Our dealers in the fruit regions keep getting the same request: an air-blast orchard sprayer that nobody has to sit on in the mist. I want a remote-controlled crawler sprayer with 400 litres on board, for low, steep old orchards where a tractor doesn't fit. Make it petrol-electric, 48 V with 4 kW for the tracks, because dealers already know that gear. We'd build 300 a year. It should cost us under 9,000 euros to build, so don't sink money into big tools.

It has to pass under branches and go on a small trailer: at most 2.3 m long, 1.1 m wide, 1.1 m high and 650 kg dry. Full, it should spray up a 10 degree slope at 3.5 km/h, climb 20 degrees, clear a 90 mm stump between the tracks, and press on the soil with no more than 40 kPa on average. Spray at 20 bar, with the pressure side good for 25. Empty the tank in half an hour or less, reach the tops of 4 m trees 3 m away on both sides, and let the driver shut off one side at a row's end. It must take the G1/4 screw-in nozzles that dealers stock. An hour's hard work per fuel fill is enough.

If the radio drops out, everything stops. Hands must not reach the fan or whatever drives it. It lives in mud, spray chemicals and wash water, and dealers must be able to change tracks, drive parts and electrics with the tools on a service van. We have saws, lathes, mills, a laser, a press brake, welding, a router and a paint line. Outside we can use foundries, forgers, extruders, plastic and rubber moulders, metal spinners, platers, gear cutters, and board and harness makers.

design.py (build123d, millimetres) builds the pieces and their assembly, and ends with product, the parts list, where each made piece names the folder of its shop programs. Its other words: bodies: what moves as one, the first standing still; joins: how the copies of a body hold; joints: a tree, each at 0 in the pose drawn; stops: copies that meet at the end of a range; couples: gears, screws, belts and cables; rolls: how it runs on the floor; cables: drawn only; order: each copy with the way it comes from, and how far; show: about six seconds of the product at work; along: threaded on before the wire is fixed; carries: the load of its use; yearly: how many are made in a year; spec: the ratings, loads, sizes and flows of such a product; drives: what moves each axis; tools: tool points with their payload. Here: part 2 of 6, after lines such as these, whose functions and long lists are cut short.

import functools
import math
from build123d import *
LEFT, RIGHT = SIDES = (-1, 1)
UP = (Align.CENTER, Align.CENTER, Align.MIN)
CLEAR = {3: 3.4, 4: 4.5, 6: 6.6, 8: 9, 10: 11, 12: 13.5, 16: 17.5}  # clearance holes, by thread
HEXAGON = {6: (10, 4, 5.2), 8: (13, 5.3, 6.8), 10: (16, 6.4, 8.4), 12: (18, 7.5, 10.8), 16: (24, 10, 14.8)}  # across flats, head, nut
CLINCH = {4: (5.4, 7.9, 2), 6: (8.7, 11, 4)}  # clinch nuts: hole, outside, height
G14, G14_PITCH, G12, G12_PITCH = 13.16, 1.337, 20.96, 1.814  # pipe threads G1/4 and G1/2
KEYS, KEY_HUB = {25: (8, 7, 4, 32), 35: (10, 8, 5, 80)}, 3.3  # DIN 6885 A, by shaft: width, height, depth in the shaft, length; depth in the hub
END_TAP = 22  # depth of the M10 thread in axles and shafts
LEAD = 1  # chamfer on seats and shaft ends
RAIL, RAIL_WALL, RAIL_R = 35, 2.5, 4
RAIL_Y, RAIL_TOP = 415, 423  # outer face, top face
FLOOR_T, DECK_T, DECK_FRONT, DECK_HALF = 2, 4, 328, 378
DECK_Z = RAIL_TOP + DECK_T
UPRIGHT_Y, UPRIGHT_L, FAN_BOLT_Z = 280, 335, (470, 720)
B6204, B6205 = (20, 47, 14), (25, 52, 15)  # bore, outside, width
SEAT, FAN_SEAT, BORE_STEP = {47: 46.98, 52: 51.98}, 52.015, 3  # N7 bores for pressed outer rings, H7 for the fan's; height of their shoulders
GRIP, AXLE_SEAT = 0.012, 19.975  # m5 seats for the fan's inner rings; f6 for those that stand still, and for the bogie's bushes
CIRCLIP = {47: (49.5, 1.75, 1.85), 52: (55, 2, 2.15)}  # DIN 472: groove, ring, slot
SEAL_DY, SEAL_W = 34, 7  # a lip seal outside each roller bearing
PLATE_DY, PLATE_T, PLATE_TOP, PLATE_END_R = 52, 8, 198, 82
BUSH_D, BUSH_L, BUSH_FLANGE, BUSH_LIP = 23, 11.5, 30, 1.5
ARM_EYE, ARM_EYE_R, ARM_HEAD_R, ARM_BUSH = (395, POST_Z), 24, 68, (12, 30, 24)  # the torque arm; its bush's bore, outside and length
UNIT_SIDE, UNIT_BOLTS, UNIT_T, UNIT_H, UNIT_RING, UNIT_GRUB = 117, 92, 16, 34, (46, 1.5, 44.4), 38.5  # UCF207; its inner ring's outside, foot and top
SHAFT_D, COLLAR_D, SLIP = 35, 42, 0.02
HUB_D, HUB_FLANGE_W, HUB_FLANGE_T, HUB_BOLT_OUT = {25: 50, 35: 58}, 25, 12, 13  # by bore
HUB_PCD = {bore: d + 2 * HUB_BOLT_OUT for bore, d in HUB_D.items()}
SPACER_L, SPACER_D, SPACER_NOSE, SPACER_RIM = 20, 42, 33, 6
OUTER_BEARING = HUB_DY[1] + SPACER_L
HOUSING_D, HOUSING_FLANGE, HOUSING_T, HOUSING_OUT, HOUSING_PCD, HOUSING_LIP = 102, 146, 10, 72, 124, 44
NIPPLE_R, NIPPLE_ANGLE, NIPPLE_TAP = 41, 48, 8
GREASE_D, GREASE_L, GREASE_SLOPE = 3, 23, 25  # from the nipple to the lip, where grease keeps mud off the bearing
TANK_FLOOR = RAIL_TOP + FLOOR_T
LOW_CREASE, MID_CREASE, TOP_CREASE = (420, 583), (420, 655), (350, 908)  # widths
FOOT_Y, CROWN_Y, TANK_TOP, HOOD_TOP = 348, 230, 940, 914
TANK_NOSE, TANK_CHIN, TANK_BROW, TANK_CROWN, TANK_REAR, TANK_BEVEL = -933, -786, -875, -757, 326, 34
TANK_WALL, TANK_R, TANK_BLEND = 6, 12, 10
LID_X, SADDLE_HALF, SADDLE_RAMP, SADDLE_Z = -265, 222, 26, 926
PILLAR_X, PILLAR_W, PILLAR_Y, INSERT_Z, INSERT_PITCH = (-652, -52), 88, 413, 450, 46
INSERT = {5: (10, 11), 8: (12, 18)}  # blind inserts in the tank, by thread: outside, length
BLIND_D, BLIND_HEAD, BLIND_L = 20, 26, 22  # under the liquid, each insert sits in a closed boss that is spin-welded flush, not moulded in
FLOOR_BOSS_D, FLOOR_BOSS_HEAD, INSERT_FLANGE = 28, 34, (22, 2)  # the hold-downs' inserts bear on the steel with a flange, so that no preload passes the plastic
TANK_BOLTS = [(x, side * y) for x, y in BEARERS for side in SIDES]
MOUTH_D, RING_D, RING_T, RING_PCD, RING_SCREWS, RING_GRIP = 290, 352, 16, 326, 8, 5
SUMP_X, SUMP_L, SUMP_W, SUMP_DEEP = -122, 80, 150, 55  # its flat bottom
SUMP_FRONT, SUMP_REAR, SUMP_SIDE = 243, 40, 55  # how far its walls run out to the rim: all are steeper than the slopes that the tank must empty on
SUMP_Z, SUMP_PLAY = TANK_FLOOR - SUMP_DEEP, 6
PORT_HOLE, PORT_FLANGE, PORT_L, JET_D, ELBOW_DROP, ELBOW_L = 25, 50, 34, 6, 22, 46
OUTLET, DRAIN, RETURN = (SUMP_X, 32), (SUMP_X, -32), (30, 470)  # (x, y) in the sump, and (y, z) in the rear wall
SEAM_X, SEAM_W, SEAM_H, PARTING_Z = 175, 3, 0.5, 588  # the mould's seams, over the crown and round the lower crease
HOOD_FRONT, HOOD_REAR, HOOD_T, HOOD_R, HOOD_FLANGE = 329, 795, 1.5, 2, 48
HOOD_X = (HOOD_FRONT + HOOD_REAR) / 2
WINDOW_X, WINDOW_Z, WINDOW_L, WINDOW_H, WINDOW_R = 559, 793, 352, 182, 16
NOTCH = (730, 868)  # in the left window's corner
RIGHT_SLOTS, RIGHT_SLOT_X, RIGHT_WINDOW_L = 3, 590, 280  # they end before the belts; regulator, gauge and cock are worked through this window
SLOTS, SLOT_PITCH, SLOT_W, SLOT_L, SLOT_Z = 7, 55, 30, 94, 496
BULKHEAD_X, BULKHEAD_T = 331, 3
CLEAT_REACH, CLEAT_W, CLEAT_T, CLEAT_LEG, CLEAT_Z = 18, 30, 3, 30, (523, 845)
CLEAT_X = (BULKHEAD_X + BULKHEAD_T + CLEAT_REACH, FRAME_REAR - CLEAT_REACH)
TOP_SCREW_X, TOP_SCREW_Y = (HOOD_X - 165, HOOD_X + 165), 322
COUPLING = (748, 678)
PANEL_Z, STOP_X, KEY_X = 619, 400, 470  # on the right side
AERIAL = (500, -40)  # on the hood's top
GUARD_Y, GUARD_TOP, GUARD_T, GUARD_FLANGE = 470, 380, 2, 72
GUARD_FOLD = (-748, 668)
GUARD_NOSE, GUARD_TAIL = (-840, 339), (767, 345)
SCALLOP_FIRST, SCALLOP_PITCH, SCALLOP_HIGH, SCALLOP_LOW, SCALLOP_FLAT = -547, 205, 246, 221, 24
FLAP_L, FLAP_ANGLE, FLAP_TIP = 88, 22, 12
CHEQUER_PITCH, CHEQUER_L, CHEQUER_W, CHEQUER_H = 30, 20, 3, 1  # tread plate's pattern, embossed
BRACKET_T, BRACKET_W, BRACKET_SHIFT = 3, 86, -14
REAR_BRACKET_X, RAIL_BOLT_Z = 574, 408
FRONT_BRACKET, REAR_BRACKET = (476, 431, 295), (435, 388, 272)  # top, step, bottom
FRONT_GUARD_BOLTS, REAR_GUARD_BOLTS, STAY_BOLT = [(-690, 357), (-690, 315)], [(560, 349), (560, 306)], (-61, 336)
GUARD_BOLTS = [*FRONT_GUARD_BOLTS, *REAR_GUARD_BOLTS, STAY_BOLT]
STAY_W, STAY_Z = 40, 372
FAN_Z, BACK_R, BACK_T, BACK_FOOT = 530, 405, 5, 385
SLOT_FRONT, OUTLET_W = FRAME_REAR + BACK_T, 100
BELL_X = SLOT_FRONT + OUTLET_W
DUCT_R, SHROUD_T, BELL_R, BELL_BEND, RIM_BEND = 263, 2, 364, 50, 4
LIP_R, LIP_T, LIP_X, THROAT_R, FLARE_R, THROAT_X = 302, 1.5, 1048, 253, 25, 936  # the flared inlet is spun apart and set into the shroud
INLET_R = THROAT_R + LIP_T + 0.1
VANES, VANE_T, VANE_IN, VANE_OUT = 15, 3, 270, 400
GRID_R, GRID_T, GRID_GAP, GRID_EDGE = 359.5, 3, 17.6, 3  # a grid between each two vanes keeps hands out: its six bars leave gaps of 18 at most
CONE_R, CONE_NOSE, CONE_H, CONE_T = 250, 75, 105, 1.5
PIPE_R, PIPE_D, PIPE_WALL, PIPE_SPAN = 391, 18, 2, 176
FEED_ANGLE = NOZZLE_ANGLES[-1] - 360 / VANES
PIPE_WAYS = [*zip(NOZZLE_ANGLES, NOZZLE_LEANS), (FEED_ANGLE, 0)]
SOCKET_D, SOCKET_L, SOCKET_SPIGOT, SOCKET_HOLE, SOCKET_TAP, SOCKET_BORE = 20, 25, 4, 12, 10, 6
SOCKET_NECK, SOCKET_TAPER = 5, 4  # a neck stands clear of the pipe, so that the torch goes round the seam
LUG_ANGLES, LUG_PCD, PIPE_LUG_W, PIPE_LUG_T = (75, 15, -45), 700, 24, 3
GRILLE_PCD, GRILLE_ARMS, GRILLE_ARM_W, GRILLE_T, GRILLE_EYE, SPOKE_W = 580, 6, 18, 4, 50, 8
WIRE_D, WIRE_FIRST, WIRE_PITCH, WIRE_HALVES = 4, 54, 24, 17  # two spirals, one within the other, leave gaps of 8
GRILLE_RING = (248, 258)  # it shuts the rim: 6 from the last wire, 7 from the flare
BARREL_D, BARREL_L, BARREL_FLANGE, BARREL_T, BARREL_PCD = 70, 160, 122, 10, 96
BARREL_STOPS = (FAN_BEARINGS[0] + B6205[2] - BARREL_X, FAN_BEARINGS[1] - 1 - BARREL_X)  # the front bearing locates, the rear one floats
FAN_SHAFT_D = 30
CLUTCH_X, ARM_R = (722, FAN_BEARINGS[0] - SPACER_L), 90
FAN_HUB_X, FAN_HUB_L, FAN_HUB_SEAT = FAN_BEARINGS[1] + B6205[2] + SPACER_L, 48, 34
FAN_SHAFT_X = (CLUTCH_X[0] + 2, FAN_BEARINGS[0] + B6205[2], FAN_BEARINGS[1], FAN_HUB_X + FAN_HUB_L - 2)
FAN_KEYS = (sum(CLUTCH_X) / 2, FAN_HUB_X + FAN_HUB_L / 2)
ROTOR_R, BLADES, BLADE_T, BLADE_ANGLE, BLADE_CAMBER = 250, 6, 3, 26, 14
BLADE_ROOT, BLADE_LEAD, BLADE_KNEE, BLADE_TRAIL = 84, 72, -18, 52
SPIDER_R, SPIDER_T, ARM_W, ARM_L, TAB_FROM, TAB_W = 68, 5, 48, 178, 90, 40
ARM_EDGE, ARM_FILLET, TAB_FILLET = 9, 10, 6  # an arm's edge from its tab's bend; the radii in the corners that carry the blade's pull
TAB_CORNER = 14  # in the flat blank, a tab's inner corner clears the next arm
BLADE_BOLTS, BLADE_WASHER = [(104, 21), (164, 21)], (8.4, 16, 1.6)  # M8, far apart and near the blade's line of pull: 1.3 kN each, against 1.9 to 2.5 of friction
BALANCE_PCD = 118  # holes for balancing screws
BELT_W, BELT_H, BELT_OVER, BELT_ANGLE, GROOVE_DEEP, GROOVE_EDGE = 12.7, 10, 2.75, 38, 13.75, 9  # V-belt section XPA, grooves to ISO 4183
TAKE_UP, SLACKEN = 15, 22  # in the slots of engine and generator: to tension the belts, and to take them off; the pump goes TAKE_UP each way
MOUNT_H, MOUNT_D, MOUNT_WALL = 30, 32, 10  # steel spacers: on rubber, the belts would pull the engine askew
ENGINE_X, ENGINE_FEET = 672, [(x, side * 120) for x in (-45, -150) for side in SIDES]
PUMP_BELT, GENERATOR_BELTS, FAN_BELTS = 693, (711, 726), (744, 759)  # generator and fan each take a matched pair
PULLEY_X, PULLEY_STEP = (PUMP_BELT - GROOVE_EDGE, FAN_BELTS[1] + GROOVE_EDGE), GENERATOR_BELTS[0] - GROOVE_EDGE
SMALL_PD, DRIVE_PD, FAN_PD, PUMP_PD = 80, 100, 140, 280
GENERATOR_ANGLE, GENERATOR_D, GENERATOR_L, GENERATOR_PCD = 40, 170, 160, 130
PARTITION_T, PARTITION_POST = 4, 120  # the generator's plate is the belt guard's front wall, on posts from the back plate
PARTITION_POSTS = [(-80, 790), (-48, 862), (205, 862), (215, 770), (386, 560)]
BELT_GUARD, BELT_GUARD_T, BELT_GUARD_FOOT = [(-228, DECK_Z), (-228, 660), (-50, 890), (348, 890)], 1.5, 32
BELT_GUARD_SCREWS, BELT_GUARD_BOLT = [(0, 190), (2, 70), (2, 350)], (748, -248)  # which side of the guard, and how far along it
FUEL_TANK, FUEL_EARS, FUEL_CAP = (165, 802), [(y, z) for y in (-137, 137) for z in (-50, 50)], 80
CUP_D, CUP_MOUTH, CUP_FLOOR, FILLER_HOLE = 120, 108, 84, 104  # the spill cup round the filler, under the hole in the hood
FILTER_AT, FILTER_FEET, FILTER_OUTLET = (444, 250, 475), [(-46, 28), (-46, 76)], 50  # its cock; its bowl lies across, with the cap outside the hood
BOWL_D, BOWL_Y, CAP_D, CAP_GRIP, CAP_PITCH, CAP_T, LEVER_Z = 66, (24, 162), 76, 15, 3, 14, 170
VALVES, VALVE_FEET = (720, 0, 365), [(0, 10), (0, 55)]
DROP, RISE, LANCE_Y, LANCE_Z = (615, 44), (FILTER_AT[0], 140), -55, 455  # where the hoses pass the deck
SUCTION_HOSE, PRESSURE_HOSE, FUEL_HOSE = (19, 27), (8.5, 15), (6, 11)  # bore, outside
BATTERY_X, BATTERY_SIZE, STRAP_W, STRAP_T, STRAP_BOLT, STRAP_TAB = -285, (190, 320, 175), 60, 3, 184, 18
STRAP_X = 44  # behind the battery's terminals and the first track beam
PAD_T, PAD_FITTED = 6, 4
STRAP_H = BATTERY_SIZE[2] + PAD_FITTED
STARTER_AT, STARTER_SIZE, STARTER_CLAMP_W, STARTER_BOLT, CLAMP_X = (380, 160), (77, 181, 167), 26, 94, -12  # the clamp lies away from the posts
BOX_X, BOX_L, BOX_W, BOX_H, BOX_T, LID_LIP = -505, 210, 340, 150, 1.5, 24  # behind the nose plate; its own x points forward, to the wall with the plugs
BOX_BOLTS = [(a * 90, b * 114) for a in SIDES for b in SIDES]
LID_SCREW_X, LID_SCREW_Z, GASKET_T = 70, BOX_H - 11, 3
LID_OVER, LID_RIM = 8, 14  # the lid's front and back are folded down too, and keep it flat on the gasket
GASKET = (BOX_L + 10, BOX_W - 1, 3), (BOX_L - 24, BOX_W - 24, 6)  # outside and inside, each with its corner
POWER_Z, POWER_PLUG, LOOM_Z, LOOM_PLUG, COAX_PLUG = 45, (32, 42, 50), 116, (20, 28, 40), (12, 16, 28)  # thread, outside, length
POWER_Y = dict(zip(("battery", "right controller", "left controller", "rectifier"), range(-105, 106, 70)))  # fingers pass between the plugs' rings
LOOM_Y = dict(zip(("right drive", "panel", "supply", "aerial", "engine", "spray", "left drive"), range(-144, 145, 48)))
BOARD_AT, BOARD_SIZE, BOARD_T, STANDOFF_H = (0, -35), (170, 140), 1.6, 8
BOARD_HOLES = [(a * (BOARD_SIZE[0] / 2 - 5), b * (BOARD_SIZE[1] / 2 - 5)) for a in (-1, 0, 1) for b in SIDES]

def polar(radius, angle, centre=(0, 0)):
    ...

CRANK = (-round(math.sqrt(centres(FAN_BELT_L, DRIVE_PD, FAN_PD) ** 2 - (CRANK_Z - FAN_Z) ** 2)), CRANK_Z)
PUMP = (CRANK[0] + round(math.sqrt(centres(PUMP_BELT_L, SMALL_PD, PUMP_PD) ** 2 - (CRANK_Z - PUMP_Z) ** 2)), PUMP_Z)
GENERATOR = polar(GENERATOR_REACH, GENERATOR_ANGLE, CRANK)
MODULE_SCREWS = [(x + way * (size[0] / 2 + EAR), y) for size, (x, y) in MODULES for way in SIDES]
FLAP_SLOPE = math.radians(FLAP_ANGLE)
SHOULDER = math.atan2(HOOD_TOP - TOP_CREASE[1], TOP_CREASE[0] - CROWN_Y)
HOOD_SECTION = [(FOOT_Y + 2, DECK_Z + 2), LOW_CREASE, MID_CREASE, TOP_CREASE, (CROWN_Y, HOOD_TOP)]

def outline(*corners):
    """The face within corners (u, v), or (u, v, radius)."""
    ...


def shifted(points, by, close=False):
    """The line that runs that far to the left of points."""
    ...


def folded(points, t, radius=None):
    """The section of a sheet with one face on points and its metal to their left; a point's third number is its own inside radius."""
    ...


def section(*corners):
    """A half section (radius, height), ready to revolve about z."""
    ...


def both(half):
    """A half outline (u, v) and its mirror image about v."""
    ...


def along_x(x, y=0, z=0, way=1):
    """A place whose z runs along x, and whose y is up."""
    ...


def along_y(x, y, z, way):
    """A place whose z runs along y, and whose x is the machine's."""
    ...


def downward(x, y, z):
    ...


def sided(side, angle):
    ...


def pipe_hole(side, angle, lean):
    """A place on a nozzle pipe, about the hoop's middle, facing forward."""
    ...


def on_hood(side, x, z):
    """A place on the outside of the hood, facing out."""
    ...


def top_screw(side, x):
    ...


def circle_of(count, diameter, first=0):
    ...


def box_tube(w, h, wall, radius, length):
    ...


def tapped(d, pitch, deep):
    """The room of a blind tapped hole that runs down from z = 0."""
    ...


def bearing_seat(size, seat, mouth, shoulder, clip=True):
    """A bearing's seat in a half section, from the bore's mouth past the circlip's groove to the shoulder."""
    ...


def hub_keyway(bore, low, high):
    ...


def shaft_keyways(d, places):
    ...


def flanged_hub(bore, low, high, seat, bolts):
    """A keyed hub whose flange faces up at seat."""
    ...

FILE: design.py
def make_spacer():
    bore = B6205[0] / 2 + 0.1
    with BuildPart() as spacer:
        revolve(section((bore, 0), (SPACER_D / 2, 0), (SPACER_D / 2, SPACER_RIM), (SPACER_NOSE / 2, SPACER_RIM), (SPACER_NOSE / 2, SPACER_L), (bore, SPACER_L)), Axis.Z)
    return spacer.part


GREASE_WAY = Rot(0, 0, NIPPLE_ANGLE) * Pos(HOUSING_LIP / 2 - 2, 0, HOUSING_OUT - 2.5) * Rot(0, GREASE_SLOPE - 90, 0)


def make_bearing_housing():
    r, (groove, _, slot), low = SEAT[B6205[1]] / 2, CIRCLIP[B6205[1]], PLATE_DY - HOUSING_T
    stop = OUTER_BEARING + B6205[2]
    with BuildPart() as housing:
        revolve(section((r + LEAD, low), (HOUSING_FLANGE / 2, low), (HOUSING_FLANGE / 2, PLATE_DY), (HOUSING_D / 2, PLATE_DY), (HOUSING_D / 2, HOUSING_OUT - 6),
                        (HOUSING_D / 2 - 3, HOUSING_OUT - 3), (r + 6, HOUSING_OUT - 3), (r + 3, HOUSING_OUT), (HOUSING_LIP / 2, HOUSING_OUT), (HOUSING_LIP / 2, stop), (r, stop),
                        (r, OUTER_BEARING), (groove / 2, OUTER_BEARING), (groove / 2, OUTER_BEARING - slot), (r, OUTER_BEARING - slot), (r, low + LEAD)), Axis.Z)
        with PolarLocations(HOUSING_PCD / 2, 4):
            Hole(5)  # M10
        with Locations((*polar(NIPPLE_R, NIPPLE_ANGLE), HOUSING_OUT - 3)):
            add(tapped(6, 1, NIPPLE_TAP), mode=Mode.SUBTRACT)
        with Locations(GREASE_WAY):
            Hole(GREASE_D / 2, GREASE_L)
    return housing.part


# Tank, hood and guards


@functools.cache
def tank_blank():
    """The tank's shape, grown by the radius of its hollow edges."""
    front = both([(FOOT_Y, TANK_FLOOR), LOW_CREASE, MID_CREASE, TOP_CREASE, (CROWN_Y, TANK_TOP)])
    side = [(TANK_CHIN, TANK_FLOOR), (TANK_REAR, TANK_FLOOR), (TANK_REAR, TOP_CREASE[1]), (TANK_REAR - TANK_BEVEL, TANK_TOP),
            (LID_X + SADDLE_HALF + SADDLE_RAMP, TANK_TOP), (LID_X + SADDLE_HALF, SADDLE_Z), (LID_X - SADDLE_HALF, SADDLE_Z), (LID_X - SADDLE_HALF - SADDLE_RAMP, TANK_TOP),
            (TANK_CROWN, TANK_TOP), (TANK_BROW, TOP_CREASE[1]), (TANK_NOSE, MID_CREASE[1]), (TANK_NOSE, LOW_CREASE[1])]
    sump_side = [(SUMP_X - SUMP_L / 2, SUMP_Z), (SUMP_X + SUMP_L / 2, SUMP_Z), (SUMP_X + SUMP_L / 2 + 2 * SUMP_REAR, TANK_FLOOR + SUMP_DEEP), (SUMP_X - SUMP_L / 2 - 2 * SUMP_FRONT, TANK_FLOOR + SUMP_DEEP)]
    sump_front = both([(SUMP_W / 2, SUMP_Z), (SUMP_W / 2 + 2 * SUMP_SIDE, TANK_FLOOR + SUMP_DEEP)])
    with BuildPart() as sump:
        extrude(Plane.XZ * outline(*shifted(sump_side, TANK_R, close=True)), FOOT_Y, both=True)
        extrude(Plane.YZ * outline(*shifted(sump_front, TANK_R, close=True)), -TANK_NOSE, both=True, mode=Mode.INTERSECT)
    with BuildPart() as core:
        extrude(Plane.YZ * outline(*shifted(front, TANK_R, close=True)), -TANK_NOSE, both=True)
        with Locations(*[(x, 0, TANK_FLOOR + TANK_R) for x in PILLAR_X]):
            Box(PILLAR_W - 2 * TANK_R, 2 * (PILLAR_Y - TANK_R), MID_CREASE[1] - TANK_FLOOR - 2 * TANK_R, align=UP)
        extrude(Plane.XZ * outline(*shifted(side, TANK_R, close=True)), LOW_CREASE[0], both=True, mode=Mode.INTERSECT)
        add(sump.part)
        offset(amount=TANK_R, kind=Kind.ARC)
        offset(amount=TANK_BLEND, kind=Kind.ARC)
    return core.part


def tank_skin(depth=0):
    """The tank's outer shape, or what lies that far under it."""
    with BuildPart() as skin:
        add(tank_blank())
        offset(amount=-TANK_BLEND - depth, kind=Kind.ARC)
    return skin.part


PILLAR_INSERTS = [along_y(x + way * INSERT_PITCH / 2, side * PILLAR_Y, INSERT_Z, side) for x in PILLAR_X for side in SIDES for way in SIDES]
FLOOR_INSERTS = [downward(x, y, TANK_FLOOR) for x, y in TANK_BOLTS]
PORTS = [downward(*OUTLET, SUMP_Z), downward(*DRAIN, SUMP_Z), along_x(TANK_REAR, *RETURN)]
RING_INSERTS = [Pos(LID_X + x, y, SADDLE_Z) for x, y in circle_of(RING_SCREWS, RING_PCD)]
BOSS_HOLES = [(PILLAR_INSERTS, BLIND_D, BLIND_HEAD), (FLOOR_INSERTS, FLOOR_BOSS_D, FLOOR_BOSS_HEAD)]


def tank_outside():
    """What the mould holds: the skin with its seams, whose flanks slope, so that they fill."""
    flank, span = math.degrees(math.atan2(SEAM_H, SEAM_W / 2)), -2 * TANK_NOSE
    seams = ((Plane.XY.offset(PARTING_Z), Pos(TANK_REAR - TANK_R - span / 2, 0, PARTING_Z)),  # trimmed off where the bulkhead stands
             (Plane.YZ.offset(SEAM_X), Pos(SEAM_X, 0, TOP_CREASE[1] + span / 2)))
    crests = [(tank_skin(-SEAM_H) & Face.make_rect(2 * span, 2 * span, plane)).face() for plane, _ in seams]
    with BuildPart() as body:
        add(tank_skin())
        for crest, (_, place) in zip(crests, seams):
            with BuildPart():
                for face in (crest, -crest):
                    extrude(face, SEAM_W, taper=flank)
                with Locations(place):
                    Box(span, span, span, mode=Mode.INTERSECT)
    return body.part


def make_tank():
    with BuildPart() as tank:
        add(tank_outside())
        add(tank_skin(TANK_WALL), mode=Mode.SUBTRACT)
        for places, d in ((PORTS, PORT_HOLE), (RING_INSERTS, INSERT[5][0]), ([Pos(LID_X, 0, SADDLE_Z)], MOUTH_D)):
            with Locations(*places):
                Cylinder(d / 2, 3 * TANK_WALL, mode=Mode.SUBTRACT)
        for places, d, head in BOSS_HOLES:
            with Locations(*[place * Rot(0, 0, 60) for place in places]):
                CounterSinkHole(d / 2, head / 2, 2 * TANK_WALL, 90)
    return tank.part


def hood_side(slots, slot_x, window):
    """The right side of the hood, without the holes for what only one side carries."""
    flange = polar(HOOD_FLANGE, 180 - math.degrees(SHOULDER), TOP_CREASE)
    with BuildPart() as panel:
        extrude(Plane.YZ.offset(HOOD_FRONT) * folded([*HOOD_SECTION[:4], flange], HOOD_T, HOOD_R), HOOD_REAR - HOOD_FRONT, dir=(1, 0, 0))
        with BuildSketch(on_hood(RIGHT, WINDOW_X - (WINDOW_L - window) / 2, WINDOW_Z)):
            RectangleRounded(window, WINDOW_H, WINDOW_R)
        with BuildSketch(on_hood(RIGHT, slot_x, SLOT_Z)):
            with GridLocations(SLOT_PITCH, 0, slots, 1):
                SlotOverall(SLOT_L, SLOT_W, rotation=90)
        with BuildSketch(*[on_hood(RIGHT, x, z) for x in CLEAT_X for z in CLEAT_Z]):
            Circle(CLEAR[6] / 2)
        with BuildSketch(*[top_screw(RIGHT, x) for x in TOP_SCREW_X]):
            Circle(CLINCH[6][0] / 2)
        extrude(amount=-HOOD_T, mode=Mode.SUBTRACT)
    return panel.part


def make_left_hood_side():
    with BuildPart() as panel:
        add(hood_side(SLOTS, HOOD_X, WINDOW_L))
        mirror(about=Plane.XZ, mode=Mode.REPLACE)
        with Locations(on_hood(LEFT, *COUPLING)):
            Hole(8.2, HOOD_T)
        with BuildSketch(on_hood(LEFT, *NOTCH)):
            SlotOverall(44, 12)
        extrude(amount=-HOOD_T, mode=Mode.SUBTRACT)
    return panel.part


def make_right_hood_side():
    with BuildPart() as panel:
        add(hood_side(RIGHT_SLOTS, RIGHT_SLOT_X, RIGHT_WINDOW_L))
        with BuildSketch(on_hood(RIGHT, FILTER_AT[0], HOOD_SECTION[0][1])):  # the filter's cap passes this notch
            SlotCenterToCenter(2 * (FILTER_AT[2] - DECK_Z) + 18, CAP_D + 6, rotation=90)
        extrude(amount=-HOOD_T, mode=Mode.SUBTRACT)
        with Locations(on_hood(RIGHT, STOP_X, PANEL_Z), on_hood(RIGHT, KEY_X, PANEL_Z)):
            Hole(11.15, HOOD_T)  # for 22 mm panel switches
    return panel.part


def make_hood_top():
    edge = polar(5, 180 - math.degrees(SHOULDER), TOP_CREASE)
    with BuildPart() as top:
        extrude(Plane.YZ.offset(HOOD_FRONT) * folded(both([edge, HOOD_SECTION[-1]])[::-1], HOOD_T, HOOD_R), HOOD_REAR - HOOD_FRONT, dir=(1, 0, 0))
        with BuildSketch(*[top_screw(side, x) for side in SIDES for x in TOP_SCREW_X]):
            Circle(CLEAR[6] / 2)
        with BuildSketch(Pos(BULKHEAD_X + BULKHEAD_T + FUEL_CAP, FUEL_TANK[0], HOOD_TOP)):
            Circle(FILLER_HOLE / 2)  # over the fuel cap
        with BuildSketch(Pos(*AERIAL, HOOD_TOP)):
            Circle(8.2)
        extrude(amount=HOOD_T, mode=Mode.SUBTRACT)
    return top.part


def make_cleat():
    with BuildPart() as cleat:
        extrude(Plane.XZ * folded([(14, 0), (-CLEAT_REACH, 0), (-CLEAT_REACH, -CLEAT_LEG)], CLEAT_T), CLEAT_W / 2, both=True)
        Hole(CLINCH[6][0] / 2, CLEAT_T)
    return cleat.part


def skirt():
    """The guard's side, as (x, z) corners."""
    top, corners = GUARD_TOP - 2 * GUARD_T, []
    for k in range(5):
        peak = SCALLOP_FIRST + k * SCALLOP_PITCH
        corners += [(peak, SCALLOP_HIGH), *[(peak + (SCALLOP_PITCH + way * SCALLOP_FLAT) / 2 + 16 * (k == 4), SCALLOP_LOW) for way in SIDES]]
    return [(GUARD_FOLD[0], top), GUARD_NOSE, (-714, 287), (-714, 274), (-614, 231), *corners, (523, 263), (677, 301), GUARD_TAIL, (746, 361), (720, 371), (692, top), (GUARD_FOLD[1], top)]


@functools.cache
def chequers():
    """(x, z, angle) of each raised dash, clear of edges, brackets and bolts."""
    face, spots = outline(*skirt()).face(), []
    bare = [(PILLAR_X[0] + BRACKET_SHIFT, FRONT_BRACKET[2]), (REAR_BRACKET_X + BRACKET_SHIFT, REAR_BRACKET[2])]
    for row in range(4):
        for k in range(-22, 23):
            x, z = k * CHEQUER_PITCH, GUARD_TOP - 28 - row * CHEQUER_PITCH
            covered = any(abs(x - u) < BRACKET_W / 2 + 14 and z > v - 14 for u, v in bare) or math.dist((x, z), STAY_BOLT) < 24
            if face.is_inside((x, z, 0)) and face.outer_wire().distance_to((x, z, 0)) > 17 and not covered:
                spots.append((x, z, 45 if (row + k) % 2 else -45))
    return spots


def chequer():
    with BuildPart() as dash:
        with BuildSketch():
            Rectangle(CHEQUER_L + 2 * CHEQUER_H, CHEQUER_W + 2 * CHEQUER_H)
        extrude(amount=CHEQUER_H, taper=45)
    return dash.part


@functools.cache
def make_left_guard():
    face, bend = along_y(0, -GUARD_Y, 0, LEFT), 2 * GUARD_T
    with BuildPart() as guard:
        extrude(face * outline(*skirt()), GUARD_T, dir=(0, 1, 0))
        extrude(Plane.YZ.offset(GUARD_FOLD[0]) * folded([(GUARD_FLANGE - GUARD_Y, GUARD_TOP), (-GUARD_Y, GUARD_TOP), (-GUARD_Y, GUARD_TOP - 2 * bend)], GUARD_T), GUARD_FOLD[1] - GUARD_FOLD[0], dir=(1, 0, 0))
        for way, root in zip(SIDES, GUARD_FOLD):  # a pointed flap turns down at each end
            knee, y = root + way * 6, bend - GUARD_Y
            line = [(root, GUARD_TOP), (knee, GUARD_TOP), (knee + way * FLAP_L * math.cos(FLAP_SLOPE), GUARD_TOP - FLAP_L * math.sin(FLAP_SLOPE))]
            extrude(Plane.XZ.offset(-y) * folded(line[::-way], GUARD_T), GUARD_FLANGE - bend, dir=(0, 1, 0))
            slope = Pos(knee, y, GUARD_TOP) * Rot(0, way * FLAP_ANGLE, 0)
            extrude(slope * outline((way * 10, GUARD_FLANGE - bend), (way * FLAP_L, FLAP_TIP), (way * FLAP_L, GUARD_FLANGE - bend)), bend, both=True, mode=Mode.SUBTRACT)
        dashes = [face * Pos(x, z) * Rot(0, 0, angle) for x, z, angle in chequers()]
        with Locations(*dashes):
            add(chequer())
        with Locations(*[place * Pos(0, 0, -GUARD_T) for place in dashes]):
            add(chequer(), mode=Mode.SUBTRACT)
        with Locations(*[face * Pos(x, z) for x, z in GUARD_BOLTS]):
            Hole(CLEAR[8] / 2, GUARD_T)
    return guard.part


def mirrored(piece):
    with BuildPart() as other:
        add(piece)
        mirror(about=Plane.XZ, mode=Mode.REPLACE)
    return other.part


def make_right_guard():
    return mirrored(make_left_guard())


def bracket(x, y, heights, bolt_z, guard_bolts):
    """A left guard bracket: it lies on the face at -y, steps out and forward, and comes down over the guard."""
    (top, step, bottom), half, out = heights, BRACKET_W / 2, GUARD_Y + BRACKET_T
    edge = [(x, 0), (x, -y - 4 * BRACKET_T), (x + BRACKET_SHIFT, -out + 4 * BRACKET_T), (x + BRACKET_SHIFT, -out)]
    with BuildPart() as body:
        extrude(Plane.YZ.offset(x) * folded([(-y - BRACKET_T, top), (-y - BRACKET_T, step), (-out, step), (-out, bottom)], BRACKET_T), BRACKET_W, both=True)
        extrude(outline(*[(u - half, v) for u, v in edge], *[(u + half, v) for u, v in edge[::-1]]), top, dir=(0, 0, 1), mode=Mode.INTERSECT)
        fillet(body.edges().filter_by(Axis.Y).group_by(Axis.Z)[-1], 8)
        chamfer(body.edges().filter_by(Axis.Y).group_by(Axis.Z)[0], 16)
        with Locations(*[along_y(x + way * INSERT_PITCH / 2, -y, bolt_z, RIGHT) for way in SIDES], *[along_y(u, -GUARD_Y, v, RIGHT) for u, v in guard_bolts]):
            Hole(CLEAR[8] / 2, BRACKET_T)
    return body.part


def make_left_front_bracket():
    return bracket(PILLAR_X[0], PILLAR_Y, FRONT_BRACKET, INSERT_Z, FRONT_GUARD_BOLTS)


def make_left_rear_bracket():
    return bracket(REAR_BRACKET_X, RAIL_Y, REAR_BRACKET, RAIL_BOLT_Z, REAR_GUARD_BOLTS)


def make_right_front_bracket():
    return mirrored(make_left_front_bracket())


def make_right_rear_bracket():
    return mirrored(make_left_rear_bracket())


def make_guard_stay():
    root, out = RAIL_Y - RAIL, GUARD_Y - GUARD_T
    with BuildPart() as stay:
        extrude(Plane.YZ * folded([(out, STAY_BOLT[1] - 16), (out, STAY_Z), (root, STAY_Z), (root, RAIL_TOP - 8)], BRACKET_T), STAY_W / 2, both=True)
        with Locations(along_y(0, out, STAY_BOLT[1], RIGHT)):
            Hole(CLEAR[8] / 2, BRACKET_T)
    return stay.part


# Fan

FAN_BOLTS = [(side * UPRIGHT_Y, z - FAN_Z) for side in SIDES for z in FAN_BOLT_Z]
BARREL_BOLTS = circle_of(4, BARREL_PCD, 45)
BACK_NUTS = [*FAN_BOLTS, *BARREL_BOLTS, (0, ARM_R), *[(y, z - FAN_Z) for y, z in PARTITION_POSTS]]


def make_back_plate():
    with BuildPart() as plate:
        with BuildSketch():
            Circle(BACK_R)
            add(outline(*both([(y, z - FAN_Z, 4) for y, z in ((MID_CREASE[0], BACK_FOOT), MID_CREASE, TOP_CREASE)])))
            Circle(BARREL_D / 2 + 0.2, mode=Mode.SUBTRACT)
            with Locations(*BACK_NUTS):
                Circle(CLEAR[10] / 2, mode=Mode.SUBTRACT)
            with Locations(*[Rot(0, 0, sided(side, FEED_ANGLE)) * Pos(PIPE_R + 15, 0) for side in SIDES]):
                SlotCenterToCenter(30, 24, mode=Mode.SUBTRACT)  # the hoses pass here
        extrude(amount=BACK_T)
    return plate.part


SHROUD_END = LIP_X - FLARE_R - 2 * SHROUD_T - BELL_X
SHROUD = [(INLET_R, SHROUD_END), (DUCT_R, SHROUD_END, RIM_BEND), (DUCT_R, 0, BELL_BEND), (BELL_R, 0)]  # the face that the air runs along
SHROUD_HOLES = [(*polar(LUG_PCD / 2, sided(side, angle)), SHROUD_T) for side in SIDES for angle in LUG_ANGLES]
GRILLE_HOLES = circle_of(GRILLE_ARMS, GRILLE_PCD, 30)


def make_shroud():
    with BuildPart() as shroud:
        revolve(Plane.XZ * folded(SHROUD, SHROUD_T), Axis.Z)
        with Locations(*SHROUD_HOLES):
            Hole(CLEAR[8] / 2, SHROUD_T)
    return shroud.part


LIP = [(THROAT_R - 3, 0), (THROAT_R, 0, 2), (THROAT_R, LIP_X - THROAT_X, FLARE_R - LIP_T), (LIP_R, LIP_X - THROAT_X)]  # the face that the air runs along


def make_shroud_lip():
    """A bell mouth, whose throat runs 4 from the blades' tips."""
    with BuildPart() as lip:
        revolve(Plane.XZ * folded(LIP[::-1], LIP_T), Axis.Z)
        with Locations(*[(x, y, LIP_X - THROAT_X) for x, y in GRILLE_HOLES]):
            Hole(CLEAR[6] / 2, LIP_T)
    return lip.part


CONE = [(BARREL_D / 2 + 0.5, CONE_H - CONE_T), (CONE_NOSE, CONE_H - CONE_T, 30), (150, 32, 140), (CONE_R, 0)]  # its inside


def make_cone():
    with BuildPart() as cone:
        revolve(Plane.XZ * folded(CONE, CONE_T), Axis.Z)
    return cone.part


def make_vane():
    hoop = OUTLET_W - PIPE_D
    with BuildPart() as vane:
        with BuildSketch():
            add(outline((VANE_IN, 0), (VANE_OUT, 0), (VANE_OUT, hoop), (BELL_R + 14, hoop, 4), (BELL_R, OUTLET_W), (DUCT_R + BELL_BEND + 4, OUTLET_W), (VANE_IN, 60, 30)))
        extrude(amount=VANE_T / 2, both=True)
    return vane.part


def make_outlet_grid():
    """Between two vanes, about the fan's axis."""
    half, pitch = 180 / VANES - math.degrees((VANE_T / 2 + 1) / GRID_R), 360 / VANES / 7
    with BuildPart() as grid:
        add(ring(2 * GRID_R, 2 * (GRID_R + GRID_T), OUTLET_W))
        extrude(outline(polar(GRID_R / 2, -half), polar(2 * GRID_R, -half), polar(2 * GRID_R, half), polar(GRID_R / 2, half)), 2 * OUTLET_W, both=True, mode=Mode.INTERSECT)
        with Locations(*[Rot(0, 0, k * pitch) * Pos(GRID_R, 0, OUTLET_W / 2) for k in range(-3, 4)]):
            Box(4 * GRID_T, GRID_GAP, OUTLET_W - 2 * GRID_EDGE, mode=Mode.SUBTRACT)
    return grid.part


def nozzle_pipe(side):
    first = sided(side, 0) - PIPE_SPAN / 2
    with BuildPart() as pipe:
        with BuildSketch(Plane.XZ.rotated((0, 0, first))):
            with Locations((PIPE_R, 0)):
                Circle(PIPE_D / 2)
                Circle(PIPE_D / 2 - PIPE_WALL, mode=Mode.SUBTRACT)
        revolve(axis=Axis.Z, revolution_arc=PIPE_SPAN)
        with Locations(*[pipe_hole(side, *way) for way in PIPE_WAYS]):
            Cylinder(SOCKET_HOLE / 2, PIPE_D - 4, mode=Mode.SUBTRACT)
    return pipe.part


def make_left_nozzle_pipe():
    return nozzle_pipe(LEFT)


def make_right_nozzle_pipe():
    return nozzle_pipe(RIGHT)


def make_pipe_cap():
    with BuildPart() as cap:
        Cylinder(PIPE_D / 2, PIPE_LUG_T, align=UP)
    return cap.part


def make_pipe_lug():
    with BuildPart() as lug:
        with BuildSketch():
            add(outline((-14, -PIPE_LUG_W / 2, 8), (PIPE_R + 5 - LUG_PCD / 2, -PIPE_LUG_W / 2, 2), (PIPE_R + 5 - LUG_PCD / 2, PIPE_LUG_W / 2, 2), (-14, PIPE_LUG_W / 2, 8)))
            Circle(CLEAR[8] / 2, mode=Mode.SUBTRACT)
        extrude(amount=PIPE_LUG_T)
    return lug.part


def make_nozzle_socket():
    spigot = SOCKET_HOLE / 2 - 0.1
    with BuildPart() as socket:
        revolve(section((0, -SOCKET_L - SOCKET_SPIGOT), (spigot, -SOCKET_L - SOCKET_SPIGOT), (spigot, SOCKET_NECK - SOCKET_L),
                        (SOCKET_D / 2, SOCKET_NECK + SOCKET_TAPER - SOCKET_L), (SOCKET_D / 2, -0.5), (SOCKET_D / 2 - 0.5, 0), (0, 0)), Axis.Z)
        add(tapped(G14, G14_PITCH, SOCKET_TAP), mode=Mode.SUBTRACT)
        Hole(SOCKET_BORE / 2)
    return socket.part

def make_grille_star():
    with BuildPart() as star:
        with BuildSketch():
            Circle(GRILLE_RING[1])
            Circle(GRILLE_RING[0], mode=Mode.SUBTRACT)
            Circle(GRILLE_EYE)
            with PolarLocations(GRILLE_PCD / 4 + 1, GRILLE_ARMS, 30):
                SlotCenterToCenter(GRILLE_PCD / 2 - 2, GRILLE_ARM_W)
            with PolarLocations(sum(GRILLE_RING) / 4, GRILLE_ARMS):
                Rectangle(sum(GRILLE_RING) / 2, SPOKE_W)
            with Locations(*GRILLE_HOLES):
                Circle(CLEAR[6] / 2, mode=Mode.SUBTRACT)
        extrude(amount=GRILLE_T)
    return star.part


WIRE_RADII = [WIRE_FIRST + k * WIRE_PITCH / 2 for k in range(WIRE_HALVES)]


def make_grille_wire():
    with BuildPart() as wire:
        with BuildLine() as spiral:
            for k, radius in enumerate(WIRE_RADII):
                CenterArc(((k % 2 - 0.5) * WIRE_PITCH / 2, 0), radius, 180 * k, 180)
        with BuildSketch(Plane.XZ):
            with Locations((WIRE_FIRST - WIRE_PITCH / 4, 0)):
                Circle(WIRE_D / 2)
        sweep(path=spiral.wire())
    return wire.part


def make_fan_housing():
    r, f = BARREL_D / 2, BARREL_FLANGE / 2
    with BuildPart() as housing:
        revolve(section((f, 0), (f, BARREL_T), (r, BARREL_T), (r, BARREL_L - 2), (r - 2, BARREL_L),
                        *bearing_seat(B6205, FAN_SEAT, BARREL_L, BARREL_STOPS[1], False), *bearing_seat(B6205, FAN_SEAT, 0, BARREL_STOPS[0])[::-1]), Axis.Z)
        with Locations(*BARREL_BOLTS):
            Hole(CLEAR[10] / 2)
    return housing.part


def make_fan_shaft():
    (a, b, c, d), seat, journal, width = FAN_SHAFT_X, (B6205[0] - SLIP) / 2, (B6205[0] + GRIP) / 2, B6205[2]
    with BuildPart() as shaft:
        revolve(section((0, a), (seat - LEAD, a), (seat, a + LEAD), (seat, b - width), (journal, b - width), (journal, b), (FAN_SHAFT_D / 2, b), (FAN_SHAFT_D / 2, c),
                        (journal, c), (journal, c + width), (seat, c + width), (seat, d - LEAD), (seat - LEAD, d), (0, d)), Axis.Z)
        add(shaft_keyways(B6205[0], FAN_KEYS), mode=Mode.SUBTRACT)
        with Locations(Pos(0, 0, d), downward(0, 0, a)):
            add(tapped(10, 1.5, END_TAP), mode=Mode.SUBTRACT)
    return shaft.part


SPIDER_BOLTS = circle_of(3, HUB_PCD[B6205[0]], 60)
TAB = Rot(BLADE_ANGLE, 0, 0)  # the underside of a spider's tab


def make_fan_hub():
    return flanged_hub(B6205[0], 0, FAN_HUB_L, FAN_HUB_SEAT, SPIDER_BOLTS)


def make_spider():
    with BuildPart() as arm:
        extrude(outline((0, -ARM_W - ARM_EDGE), (ARM_L, -ARM_W - ARM_EDGE, 8), (ARM_L, -ARM_EDGE), (0, -ARM_EDGE)), SPIDER_T, dir=(0, 0, 1))
        extrude(Plane.YZ.offset(TAB_FROM) * folded([(-ARM_EDGE, 0), (0, 0), polar(TAB_W, BLADE_ANGLE)], SPIDER_T), ARM_L - TAB_FROM, dir=(1, 0, 0))
        fillet(arm.edges().filter_by(Axis.Z).sort_by_distance((TAB_FROM, -ARM_EDGE, 0))[0], TAB_FILLET)
        fillet(arm.edges().sort_by_distance((TAB * Pos(TAB_FROM, TAB_W, SPIDER_T / 2)).position)[0], TAB_CORNER)
        with Locations(*[TAB * Pos(x, y, SPIDER_T) for x, y in BLADE_BOLTS]):
            Hole(CLEAR[8] / 2, SPIDER_T)
    with BuildPart() as spider:
        Cylinder(SPIDER_R, SPIDER_T, rotation=(0, 0, 180 / BLADES), align=UP)
        with PolarLocations(0, BLADES):
            add(arm.part)
        fillet([edge for edge in spider.edges().filter_by(Axis.Z) if abs(math.hypot(edge.center().X, edge.center().Y) - SPIDER_R) < 0.01], ARM_FILLET)
        Hole(HUB_D[B6205[0]] / 2 + 0.1)
        with PolarLocations(BALANCE_PCD / 2, BLADES, 10):
            Hole(CLEAR[6] / 2)
        with Locations(*SPIDER_BOLTS):
            Hole(CLEAR[10] / 2)
    return spider.part


def make_blade():
    trail = polar(BLADE_TRAIL, 180 + BLADE_CAMBER, (BLADE_KNEE, 0))
    tip = [(math.sqrt(ROTOR_R**2 - (s * math.cos(math.radians(BLADE_ANGLE))) ** 2) - 1, s) for s in (-BLADE_LEAD, 0, BLADE_LEAD)]
    with BuildPart() as blade:
        extrude(Plane.YZ * folded([(BLADE_LEAD, 0), (BLADE_KNEE, 0), trail], BLADE_T, 2 * BLADE_T), ROTOR_R, dir=(1, 0, 0))
        with BuildSketch():
            with BuildLine():
                ThreePointArc(*tip)
                Polyline(tip[-1], (ARM_L, BLADE_LEAD), (BLADE_ROOT, TAB_W), (BLADE_ROOT, -BLADE_LEAD), tip[0])
            make_face()
        extrude(amount=BLADE_LEAD, both=True, mode=Mode.INTERSECT)
        with Locations(*BLADE_BOLTS):
            Hole(CLEAR[8] / 2, BLADE_T)
    return blade.part


# Power train and electrics


def v_groove(pitch_d, z):
    """A groove for an XPA belt in a half section, from low to high."""
    angle = BELT_ANGLE if pitch_d > 118 else 34
    top, narrow = pitch_d / 2 + BELT_OVER, BELT_W / 2 - GROOVE_DEEP * math.tan(math.radians(angle / 2))
    return [(top, z - BELT_W / 2), (top - GROOVE_DEEP, z - narrow), (top - GROOVE_DEEP, z + narrow), (top, z + BELT_W / 2)]


def make_engine_pulley():
    (low, high), bore, step = PULLEY_X, (B6205[0] + SLIP) / 2, PULLEY_STEP
    small, large = SMALL_PD / 2 + BELT_OVER, DRIVE_PD / 2 + BELT_OVER
    with BuildPart() as pulley:
        revolve(section((bore + LEAD, low), (small, low), *v_groove(SMALL_PD, PUMP_BELT), (small, step), (large, step),
                        *[c for x in (*GENERATOR_BELTS, *FAN_BELTS) for c in v_groove(DRIVE_PD, x)], (large, high), (bore + LEAD, high), (bore, high - LEAD), (bore, low + LEAD)), Axis.Z)
        add(hub_keyway(B6205[0], low, high), mode=Mode.SUBTRACT)
    return pulley.part


def make_engine_spacer():
    with BuildPart() as spacer:
        Cylinder(MOUNT_D / 2, MOUNT_H, align=UP)
        Hole(MOUNT_D / 2 - MOUNT_WALL)
    return spacer.part


GENERATOR_BOLTS = circle_of(4, GENERATOR_PCD, 45)


def make_generator_plate():
    """In (y, z). It comes down over the shafts of engine and pump."""
    with BuildPart() as plate:
        with BuildSketch():
            add(outline(BELT_GUARD[0], *[(*c, 6) for c in BELT_GUARD[1:]], *[(y - 8, z, 6) for y, z in (MID_CREASE, LOW_CREASE)], (FOOT_Y - 4, DECK_Z)))
            for (y, z), low, high in ((CRANK, -TAKE_UP - 20, SLACKEN + 20), (PUMP, -TAKE_UP - 30, TAKE_UP + 30)):
                add(outline((y + low, DECK_Z), (y + high, DECK_Z), (y + high, z + 32, 20), (y + low, z + 32, 20)), mode=Mode.SUBTRACT)
            with Locations(*PARTITION_POSTS):
                Circle(CLEAR[10] / 2, mode=Mode.SUBTRACT)
            with Locations(Pos(GENERATOR) * Rot(0, 0, GENERATOR_ANGLE) * Pos((TAKE_UP - SLACKEN) / 2, 0)):  # slots, to tension the belts
                SlotCenterToCenter(TAKE_UP + SLACKEN, 50, mode=Mode.SUBTRACT)
                with Locations(*GENERATOR_BOLTS):
                    SlotCenterToCenter(TAKE_UP + SLACKEN, CLEAR[10], mode=Mode.SUBTRACT)
        extrude(amount=PARTITION_T)
    return plate.part


def on_belt_guard(side, along):
    """A place on its inner face, facing out."""
    a, b = (Vector(ENGINE_X + PARTITION_T + CLEAT_REACH, *corner) for corner in BELT_GUARD[side:side + 2])
    way = (b - a).normalized()
    return Plane(a + way * along, (1, 0, 0), (0, -way.Z, way.Y)).location


GUARD_CLEATS = [on_belt_guard(*at) for at in BELT_GUARD_SCREWS]


def make_belt_guard():
    """A band over all five belts, from the generator's plate to the back plate; the hood's right side shuts it."""
    (y, z), notch = BELT_GUARD[0], [VALVES[0] + way * (PRESSURE_HOSE[1] / 2 + 3) for way in SIDES]
    with BuildPart() as band:
        extrude(Plane.YZ.offset(ENGINE_X) * folded([(y - BELT_GUARD_FOOT, z), *BELT_GUARD], BELT_GUARD_T, HOOD_R), HOOD_REAR - ENGINE_X, dir=(1, 0, 0))
        with BuildSketch(along_y(0, y, 0, LEFT)):  # the foot is cut back to the lance hose's notch
            add(outline((ENGINE_X, z), (notch[1], z), (notch[1], LANCE_Z + 11, 8), (notch[0], LANCE_Z + 11, 8), (notch[0], z + 5), (ENGINE_X, z + 5)))
        extrude(amount=BELT_GUARD_FOOT, mode=Mode.SUBTRACT)
        with Locations(*[place * Pos(0, 0, BELT_GUARD_T) for place in (*GUARD_CLEATS, Pos(*BELT_GUARD_BOLT, z))]):
            Hole(CLEAR[6] / 2, BELT_GUARD_T)
    return band.part


def make_battery_strap():
    """Over the battery's top, with a tab down its front and its back; the two slide in together."""
    reach, half = (size / 2 + PAD_FITTED for size in BATTERY_SIZE[:2])
    with BuildPart() as strap:
        extrude(Plane.YZ.offset(STRAP_X) * folded(both([(STRAP_BOLT + 12, 0), (half, 0), (half, STRAP_H)])[::-1], STRAP_T), STRAP_W / 2, both=True)
        extrude(Plane.XZ * folded(both([(reach, STRAP_H - STRAP_TAB), (reach, STRAP_H)])[::-1], STRAP_T), STRAP_W / 2, both=True)
        with Locations(*[(STRAP_X, side * STRAP_BOLT, STRAP_T) for side in SIDES]):
            Hole(CLINCH[6][0] / 2, STRAP_T)
    return strap.part


def make_starter_clamp():
    """It lies on the battery, which stands between its tabs and its two bolts."""
    reach = STARTER_SIZE[0] / 2 + 0.5
    with BuildPart() as clamp:
        extrude(Plane.XZ * folded(both([(reach, -STRAP_TAB), (reach, 0)])[::-1], STRAP_T), STARTER_CLAMP_W / 2, both=True)
        with BuildSketch():
            with Locations((CLAMP_X, 0)):
                SlotCenterToCenter(2 * STARTER_BOLT, STARTER_CLAMP_W, rotation=90)
        extrude(amount=STRAP_T)
        with Locations(*[(CLAMP_X, side * STARTER_BOLT, STRAP_T) for side in SIDES]):
            Hole(CLEAR[6] / 2, STRAP_T)
    return clamp.part


POWER_PLUGS, LOOM_PLUGS = [along_x(BOX_L / 2, y, POWER_Z) for y in POWER_Y.values()], [along_x(BOX_L / 2, y, LOOM_Z) for name, y in LOOM_Y.items() if name != "aerial"]
COAX = along_x(BOX_L / 2, LOOM_Y["aerial"], LOOM_Z)
LID_SCREWS = [along_y(way * LID_SCREW_X, side * BOX_W / 2, LID_SCREW_Z, side) for side in SIDES for way in SIDES]


def make_control_box():
    """Floor, front and back; the two ends are welded in with unbroken seams."""
    with BuildPart() as box:
        extrude(Plane.XZ * folded(both([(-BOX_L / 2, BOX_H), (-BOX_L / 2, 0)]), BOX_T), BOX_W / 2, both=True)
        with BuildSketch():
            with Locations(*MODULE_SCREWS):
                Circle(CLINCH[4][0] / 2)
            with Locations(*BOX_BOLTS):
                Circle(CLINCH[6][0] / 2)
            with Locations(*[(BOARD_AT[0] + x, BOARD_AT[1] + y) for x, y in BOARD_HOLES]):
                Circle(2.1)  # clinch standoffs
        extrude(amount=BOX_T, mode=Mode.SUBTRACT)
        for places, plug in ((POWER_PLUGS, POWER_PLUG), (LOOM_PLUGS, LOOM_PLUG), ([COAX], COAX_PLUG)):
            with Locations(*places):
                Hole(plug[0] / 2 + 0.1, BOX_T)
    return box.part


def make_box_end():
    """In (x, z)."""
    with BuildPart() as wall:
        with BuildSketch():
            add(outline(*both([(BOX_T - BOX_L / 2, BOX_H), (BOX_T - BOX_L / 2, BOX_T, BOX_T)])))
            with Locations(*[(way * LID_SCREW_X, LID_SCREW_Z) for way in SIDES]):
                Circle(CLINCH[4][0] / 2, mode=Mode.SUBTRACT)
        extrude(amount=BOX_T)
    return wall.part


def make_box_lid():
    half, reach, under, relief = BOX_W / 2, BOX_L / 2 + LID_OVER, BOX_H + GASKET_T - 1, 2 * BOX_T
    with BuildPart() as lid:
        extrude(Plane.YZ * folded(both([(-half, under - LID_LIP), (-half, under)]), BOX_T), reach - relief, both=True)
        extrude(Plane.XZ * folded(both([(-reach, under - LID_RIM), (-reach, under)]), BOX_T), half - relief, both=True)
        with Locations(*[place * Pos(0, 0, BOX_T) for place in LID_SCREWS]):
            Hole(CLEAR[4] / 2, BOX_T)
    return lid.part


def make_lid_gasket():
    with BuildPart() as gasket:
        with BuildSketch():
            RectangleRounded(*GASKET[0])
            RectangleRounded(*GASKET[1], mode=Mode.SUBTRACT)
        extrude(amount=GASKET_T)
    return gasket.part


def make_control_board():
    with BuildPart() as board:
        Box(*BOARD_SIZE, BOARD_T, align=UP)
        with Locations(*BOARD_HOLES):
            Hole(1.6)
    return board.part


# Bought standard parts


def ring(bore, outside, height, low=0):
    with BuildPart() as body:
        with BuildSketch(Plane.XY.offset(low)):
            Circle(outside / 2)
            Circle(bore / 2, mode=Mode.SUBTRACT)
        extrude(amount=height)
    return body.part


def rod(place, d, length):
    return place * Solid.make_cylinder(d / 2, length)


def block(low, high, radius=0, axis=Axis.Z):
    """A box between two corners, its edges along axis rounded."""
    with BuildPart() as body:
        with Locations(low):
            Box(*(b - a for a, b in zip(low, high)), align=Align.MIN)
        if radius:
            fillet(body.edges().filter_by(axis), radius)
    return body.part


def hexagon(flats, height, low=0):
    with BuildPart() as body:
        with BuildSketch(Plane.XY.offset(low)):
            RegularPolygon(flats / 2, 6, major_radius=False)
        extrude(amount=height)
        revolve(section((0, low), (0.6 * flats, low), (0.6 * flats, low + height - 0.075 * flats), (0.47 * flats, low + height), (0, low + height)), Axis.Z, mode=Mode.INTERSECT)
    return body.part


@functools.cache
def make_bolt(d, length):
    """ISO 4017."""
    with BuildPart() as bolt:
        add(hexagon(*HEXAGON[d][:2]))
        revolve(section((0, -length), (d / 2 - 0.6, -length), (d / 2, 0.6 - length), (d / 2, 0), (0, 0)), Axis.Z)
    return bolt.part


def make_flange_bolt(length):
    """DIN 6921 M10."""
    with BuildPart() as bolt:
        add(hexagon(15, 9.2))
        revolve(section((0, -length), (4.4, -length), (5, 0.6 - length), (5, 0), (11.15, 0), (11.15, 1.5), (7, 3.4), (0, 3.4)), Axis.Z)
    return bolt.part


def make_grub_screw():
    """ISO 4026 M8 x 8."""
    with BuildPart() as screw:
        revolve(section((0, -8), (3.4, -8), (4, -7.4), (4, 0), (0, 0)), Axis.Z)
        add(hexagon(4, 4, -3), mode=Mode.SUBTRACT)
    return screw.part


def make_partition_post():
    """Its stud runs down from z = 0."""
    with BuildPart() as post:
        add([hexagon(17, PARTITION_POST), rod(Pos(0, 0, -14), 10, 14)])
        with Locations((0, 0, PARTITION_POST)):
            Hole(5, 20)
    return post.part


def make_nut(d, height=None, flats=None):
    """ISO 4032, or a nut of other height and flats."""
    with BuildPart() as nut:
        add(hexagon(flats or HEXAGON[d][0], height or HEXAGON[d][2]))
        Hole(d / 2)
    return nut.part


def make_lock_nut(d):
    """ISO 7040."""
    flats, _, height = HEXAGON[d]
    with BuildPart() as nut:
        add(make_nut(d))
        add(ring(d, 0.88 * flats, 0.3 * d, height))
    return nut.part


def make_pan_screw(d, length, head=None):
    """ISO 7045."""
    r, high = (head or 2 * d) / 2, 0.78 * d
    with BuildPart() as screw:
        revolve(section((0, -length), (0.38 * d, -length), (d / 2, 0.12 * d - length), (d / 2, 0), (r, 0), (r, high, high / 2), (0, high)), Axis.Z)
        with Locations(Pos(0, 0, high), Pos(0, 0, high) * Rot(0, 0, 90)):
            Box(d, d / 5, high, mode=Mode.SUBTRACT)
    return screw.part


def make_clinch_nut(d):
    hole, outside, height = CLINCH[d]
    with BuildPart() as nut:
        add([ring(d, outside, height), ring(d, hole, 0.9, -0.9)])
    return nut.part


def make_inner_ring(size):
    return ring(size[0], size[0] + 8.6, size[2])


def make_outer_ring(size):
    return ring(size[0] + 9.2, size[1], size[2])


def make_circlip(bore):
    groove, t, _ = CIRCLIP[bore]
    with BuildPart() as clip:
        with BuildSketch():
            Circle(groove / 2)
            with Locations((0, -0.9)):
                Circle(groove / 2 - 3.6, mode=Mode.SUBTRACT)
            eyes = [polar(groove / 2 - 3.6, -90 + way * 17) for way in SIDES]
            with Locations(*eyes):
                Circle(3)
                Circle(1.25, mode=Mode.SUBTRACT)
            Rectangle(6, groove, align=(Align.CENTER, Align.MAX), mode=Mode.SUBTRACT)
        extrude(amount=t)
    return clip.part


def make_wheel_seal():
    """Its back lies on z = 0, and its two lips on the axle."""
    r, out = B6204[0] / 2, SEAT[B6204[1]] / 2
    with BuildPart() as seal:
        revolve(section((r + 2, 0), (out - 0.5, 0), (out, 0.5), (out, SEAL_W), (out - 2, SEAL_W), (out - 2, 2), (r + 3, 2), (r + 3, 6.5), (r + 1.5, 6.5),
                        (r, 5.2), (r, 4.8), (r + 1.5, 2), (r, 0.8), (r, 0.3)), Axis.Z)
    return seal.part


def make_unit_housing():
    """With its outer ring, which swivels in it."""
    with BuildPart() as housing:
        with BuildSketch():
            RectangleRounded(UNIT_SIDE, UNIT_SIDE, (UNIT_SIDE - UNIT_BOLTS) / 2)
        extrude(amount=UNIT_T)
        revolve(section((0, UNIT_T), (44.5, UNIT_T), (41, UNIT_H), (0, UNIT_H)), Axis.Z)
        add([rod(Pos(), UNIT_RING[0] + 0.1, UNIT_H), rod(Pos(), 98, 6)], mode=Mode.SUBTRACT)
        add(rod(along_x(40, 0, 25), 6, 12))  # grease nipple
        with GridLocations(UNIT_BOLTS, UNIT_BOLTS, 2, 2):
            Hole(7)
    return housing.part


UNIT_GRUBS = [Rot(0, 0, way * 60) * along_x(0, 0, UNIT_GRUB) for way in SIDES]


def make_unit_ring():
    outside, foot, top = UNIT_RING
    with BuildPart() as inner:
        add(ring(SHAFT_D, outside, top - foot, foot))
        add([rod(place, 8, outside) for place in UNIT_GRUBS], mode=Mode.SUBTRACT)
    return inner.part


def make_arm_bush():
    bore, outside, length = ARM_BUSH
    with BuildPart() as bush:
        add([ring(bore + 0.1, 18, length, -length / 2), ring(18, outside + 0.04, length - 4, 2 - length / 2)])
    return bush.part


def make_key(shaft):
    width, height, _, length = KEYS[shaft]
    with BuildPart() as key:
        with BuildSketch():
            SlotOverall(length, width)
        extrude(amount=height)
    return key.part


def make_bush():
    with BuildPart() as bush:
        add(ring(B6204[0] + 0.02, BUSH_D, BUSH_L, BUSH_LIP - BUSH_L))
        add(ring(B6204[0] + 0.02, BUSH_FLANGE, BUSH_LIP))
    return bush.part


def make_grease_nipple():
    with BuildPart() as nipple:
        revolve(section((0, -6), (3, -6), (3, 3), (2, 5), (3.2, 8, 1.5), (1.5, 11), (0, 11)), Axis.Z)
        add(hexagon(7, 3))
    return nipple.part


def make_rail_plug():
    with BuildPart() as plug:
        with BuildSketch():
            RectangleRounded(RAIL, RAIL, RAIL_R)
        extrude(amount=4)
        add(Pos(0, 0, -13) * box_tube(RAIL - 2 * RAIL_WALL + 0.08, RAIL - 2 * RAIL_WALL + 0.08, 1.2, RAIL_R - RAIL_WALL, 13))
    return plug.part


def make_stud():
    with BuildPart() as stud:
        revolve(section((0, 0), (3, 0), (3, 15.4), (2.4, 16), (0, 16)), Axis.Z)
    return stud.part


def make_grommet():
    with BuildPart() as grommet:
        revolve(section((16, -2), (22, -2), (22, 0), (20, 0), (20, DECK_T), (24, DECK_T), (24, DECK_T + 2), (16, DECK_T + 2)), Axis.Z)
    return grommet.part


def make_spill_grommet():
    r = FUEL_HOSE[1] / 2
    with BuildPart() as grommet:
        revolve(section((r, -2), (9, -2), (9, 0), (8, 0), (8, DECK_T), (11, DECK_T), (11, DECK_T + 2), (r, DECK_T + 2)), Axis.Z)
    return grommet.part
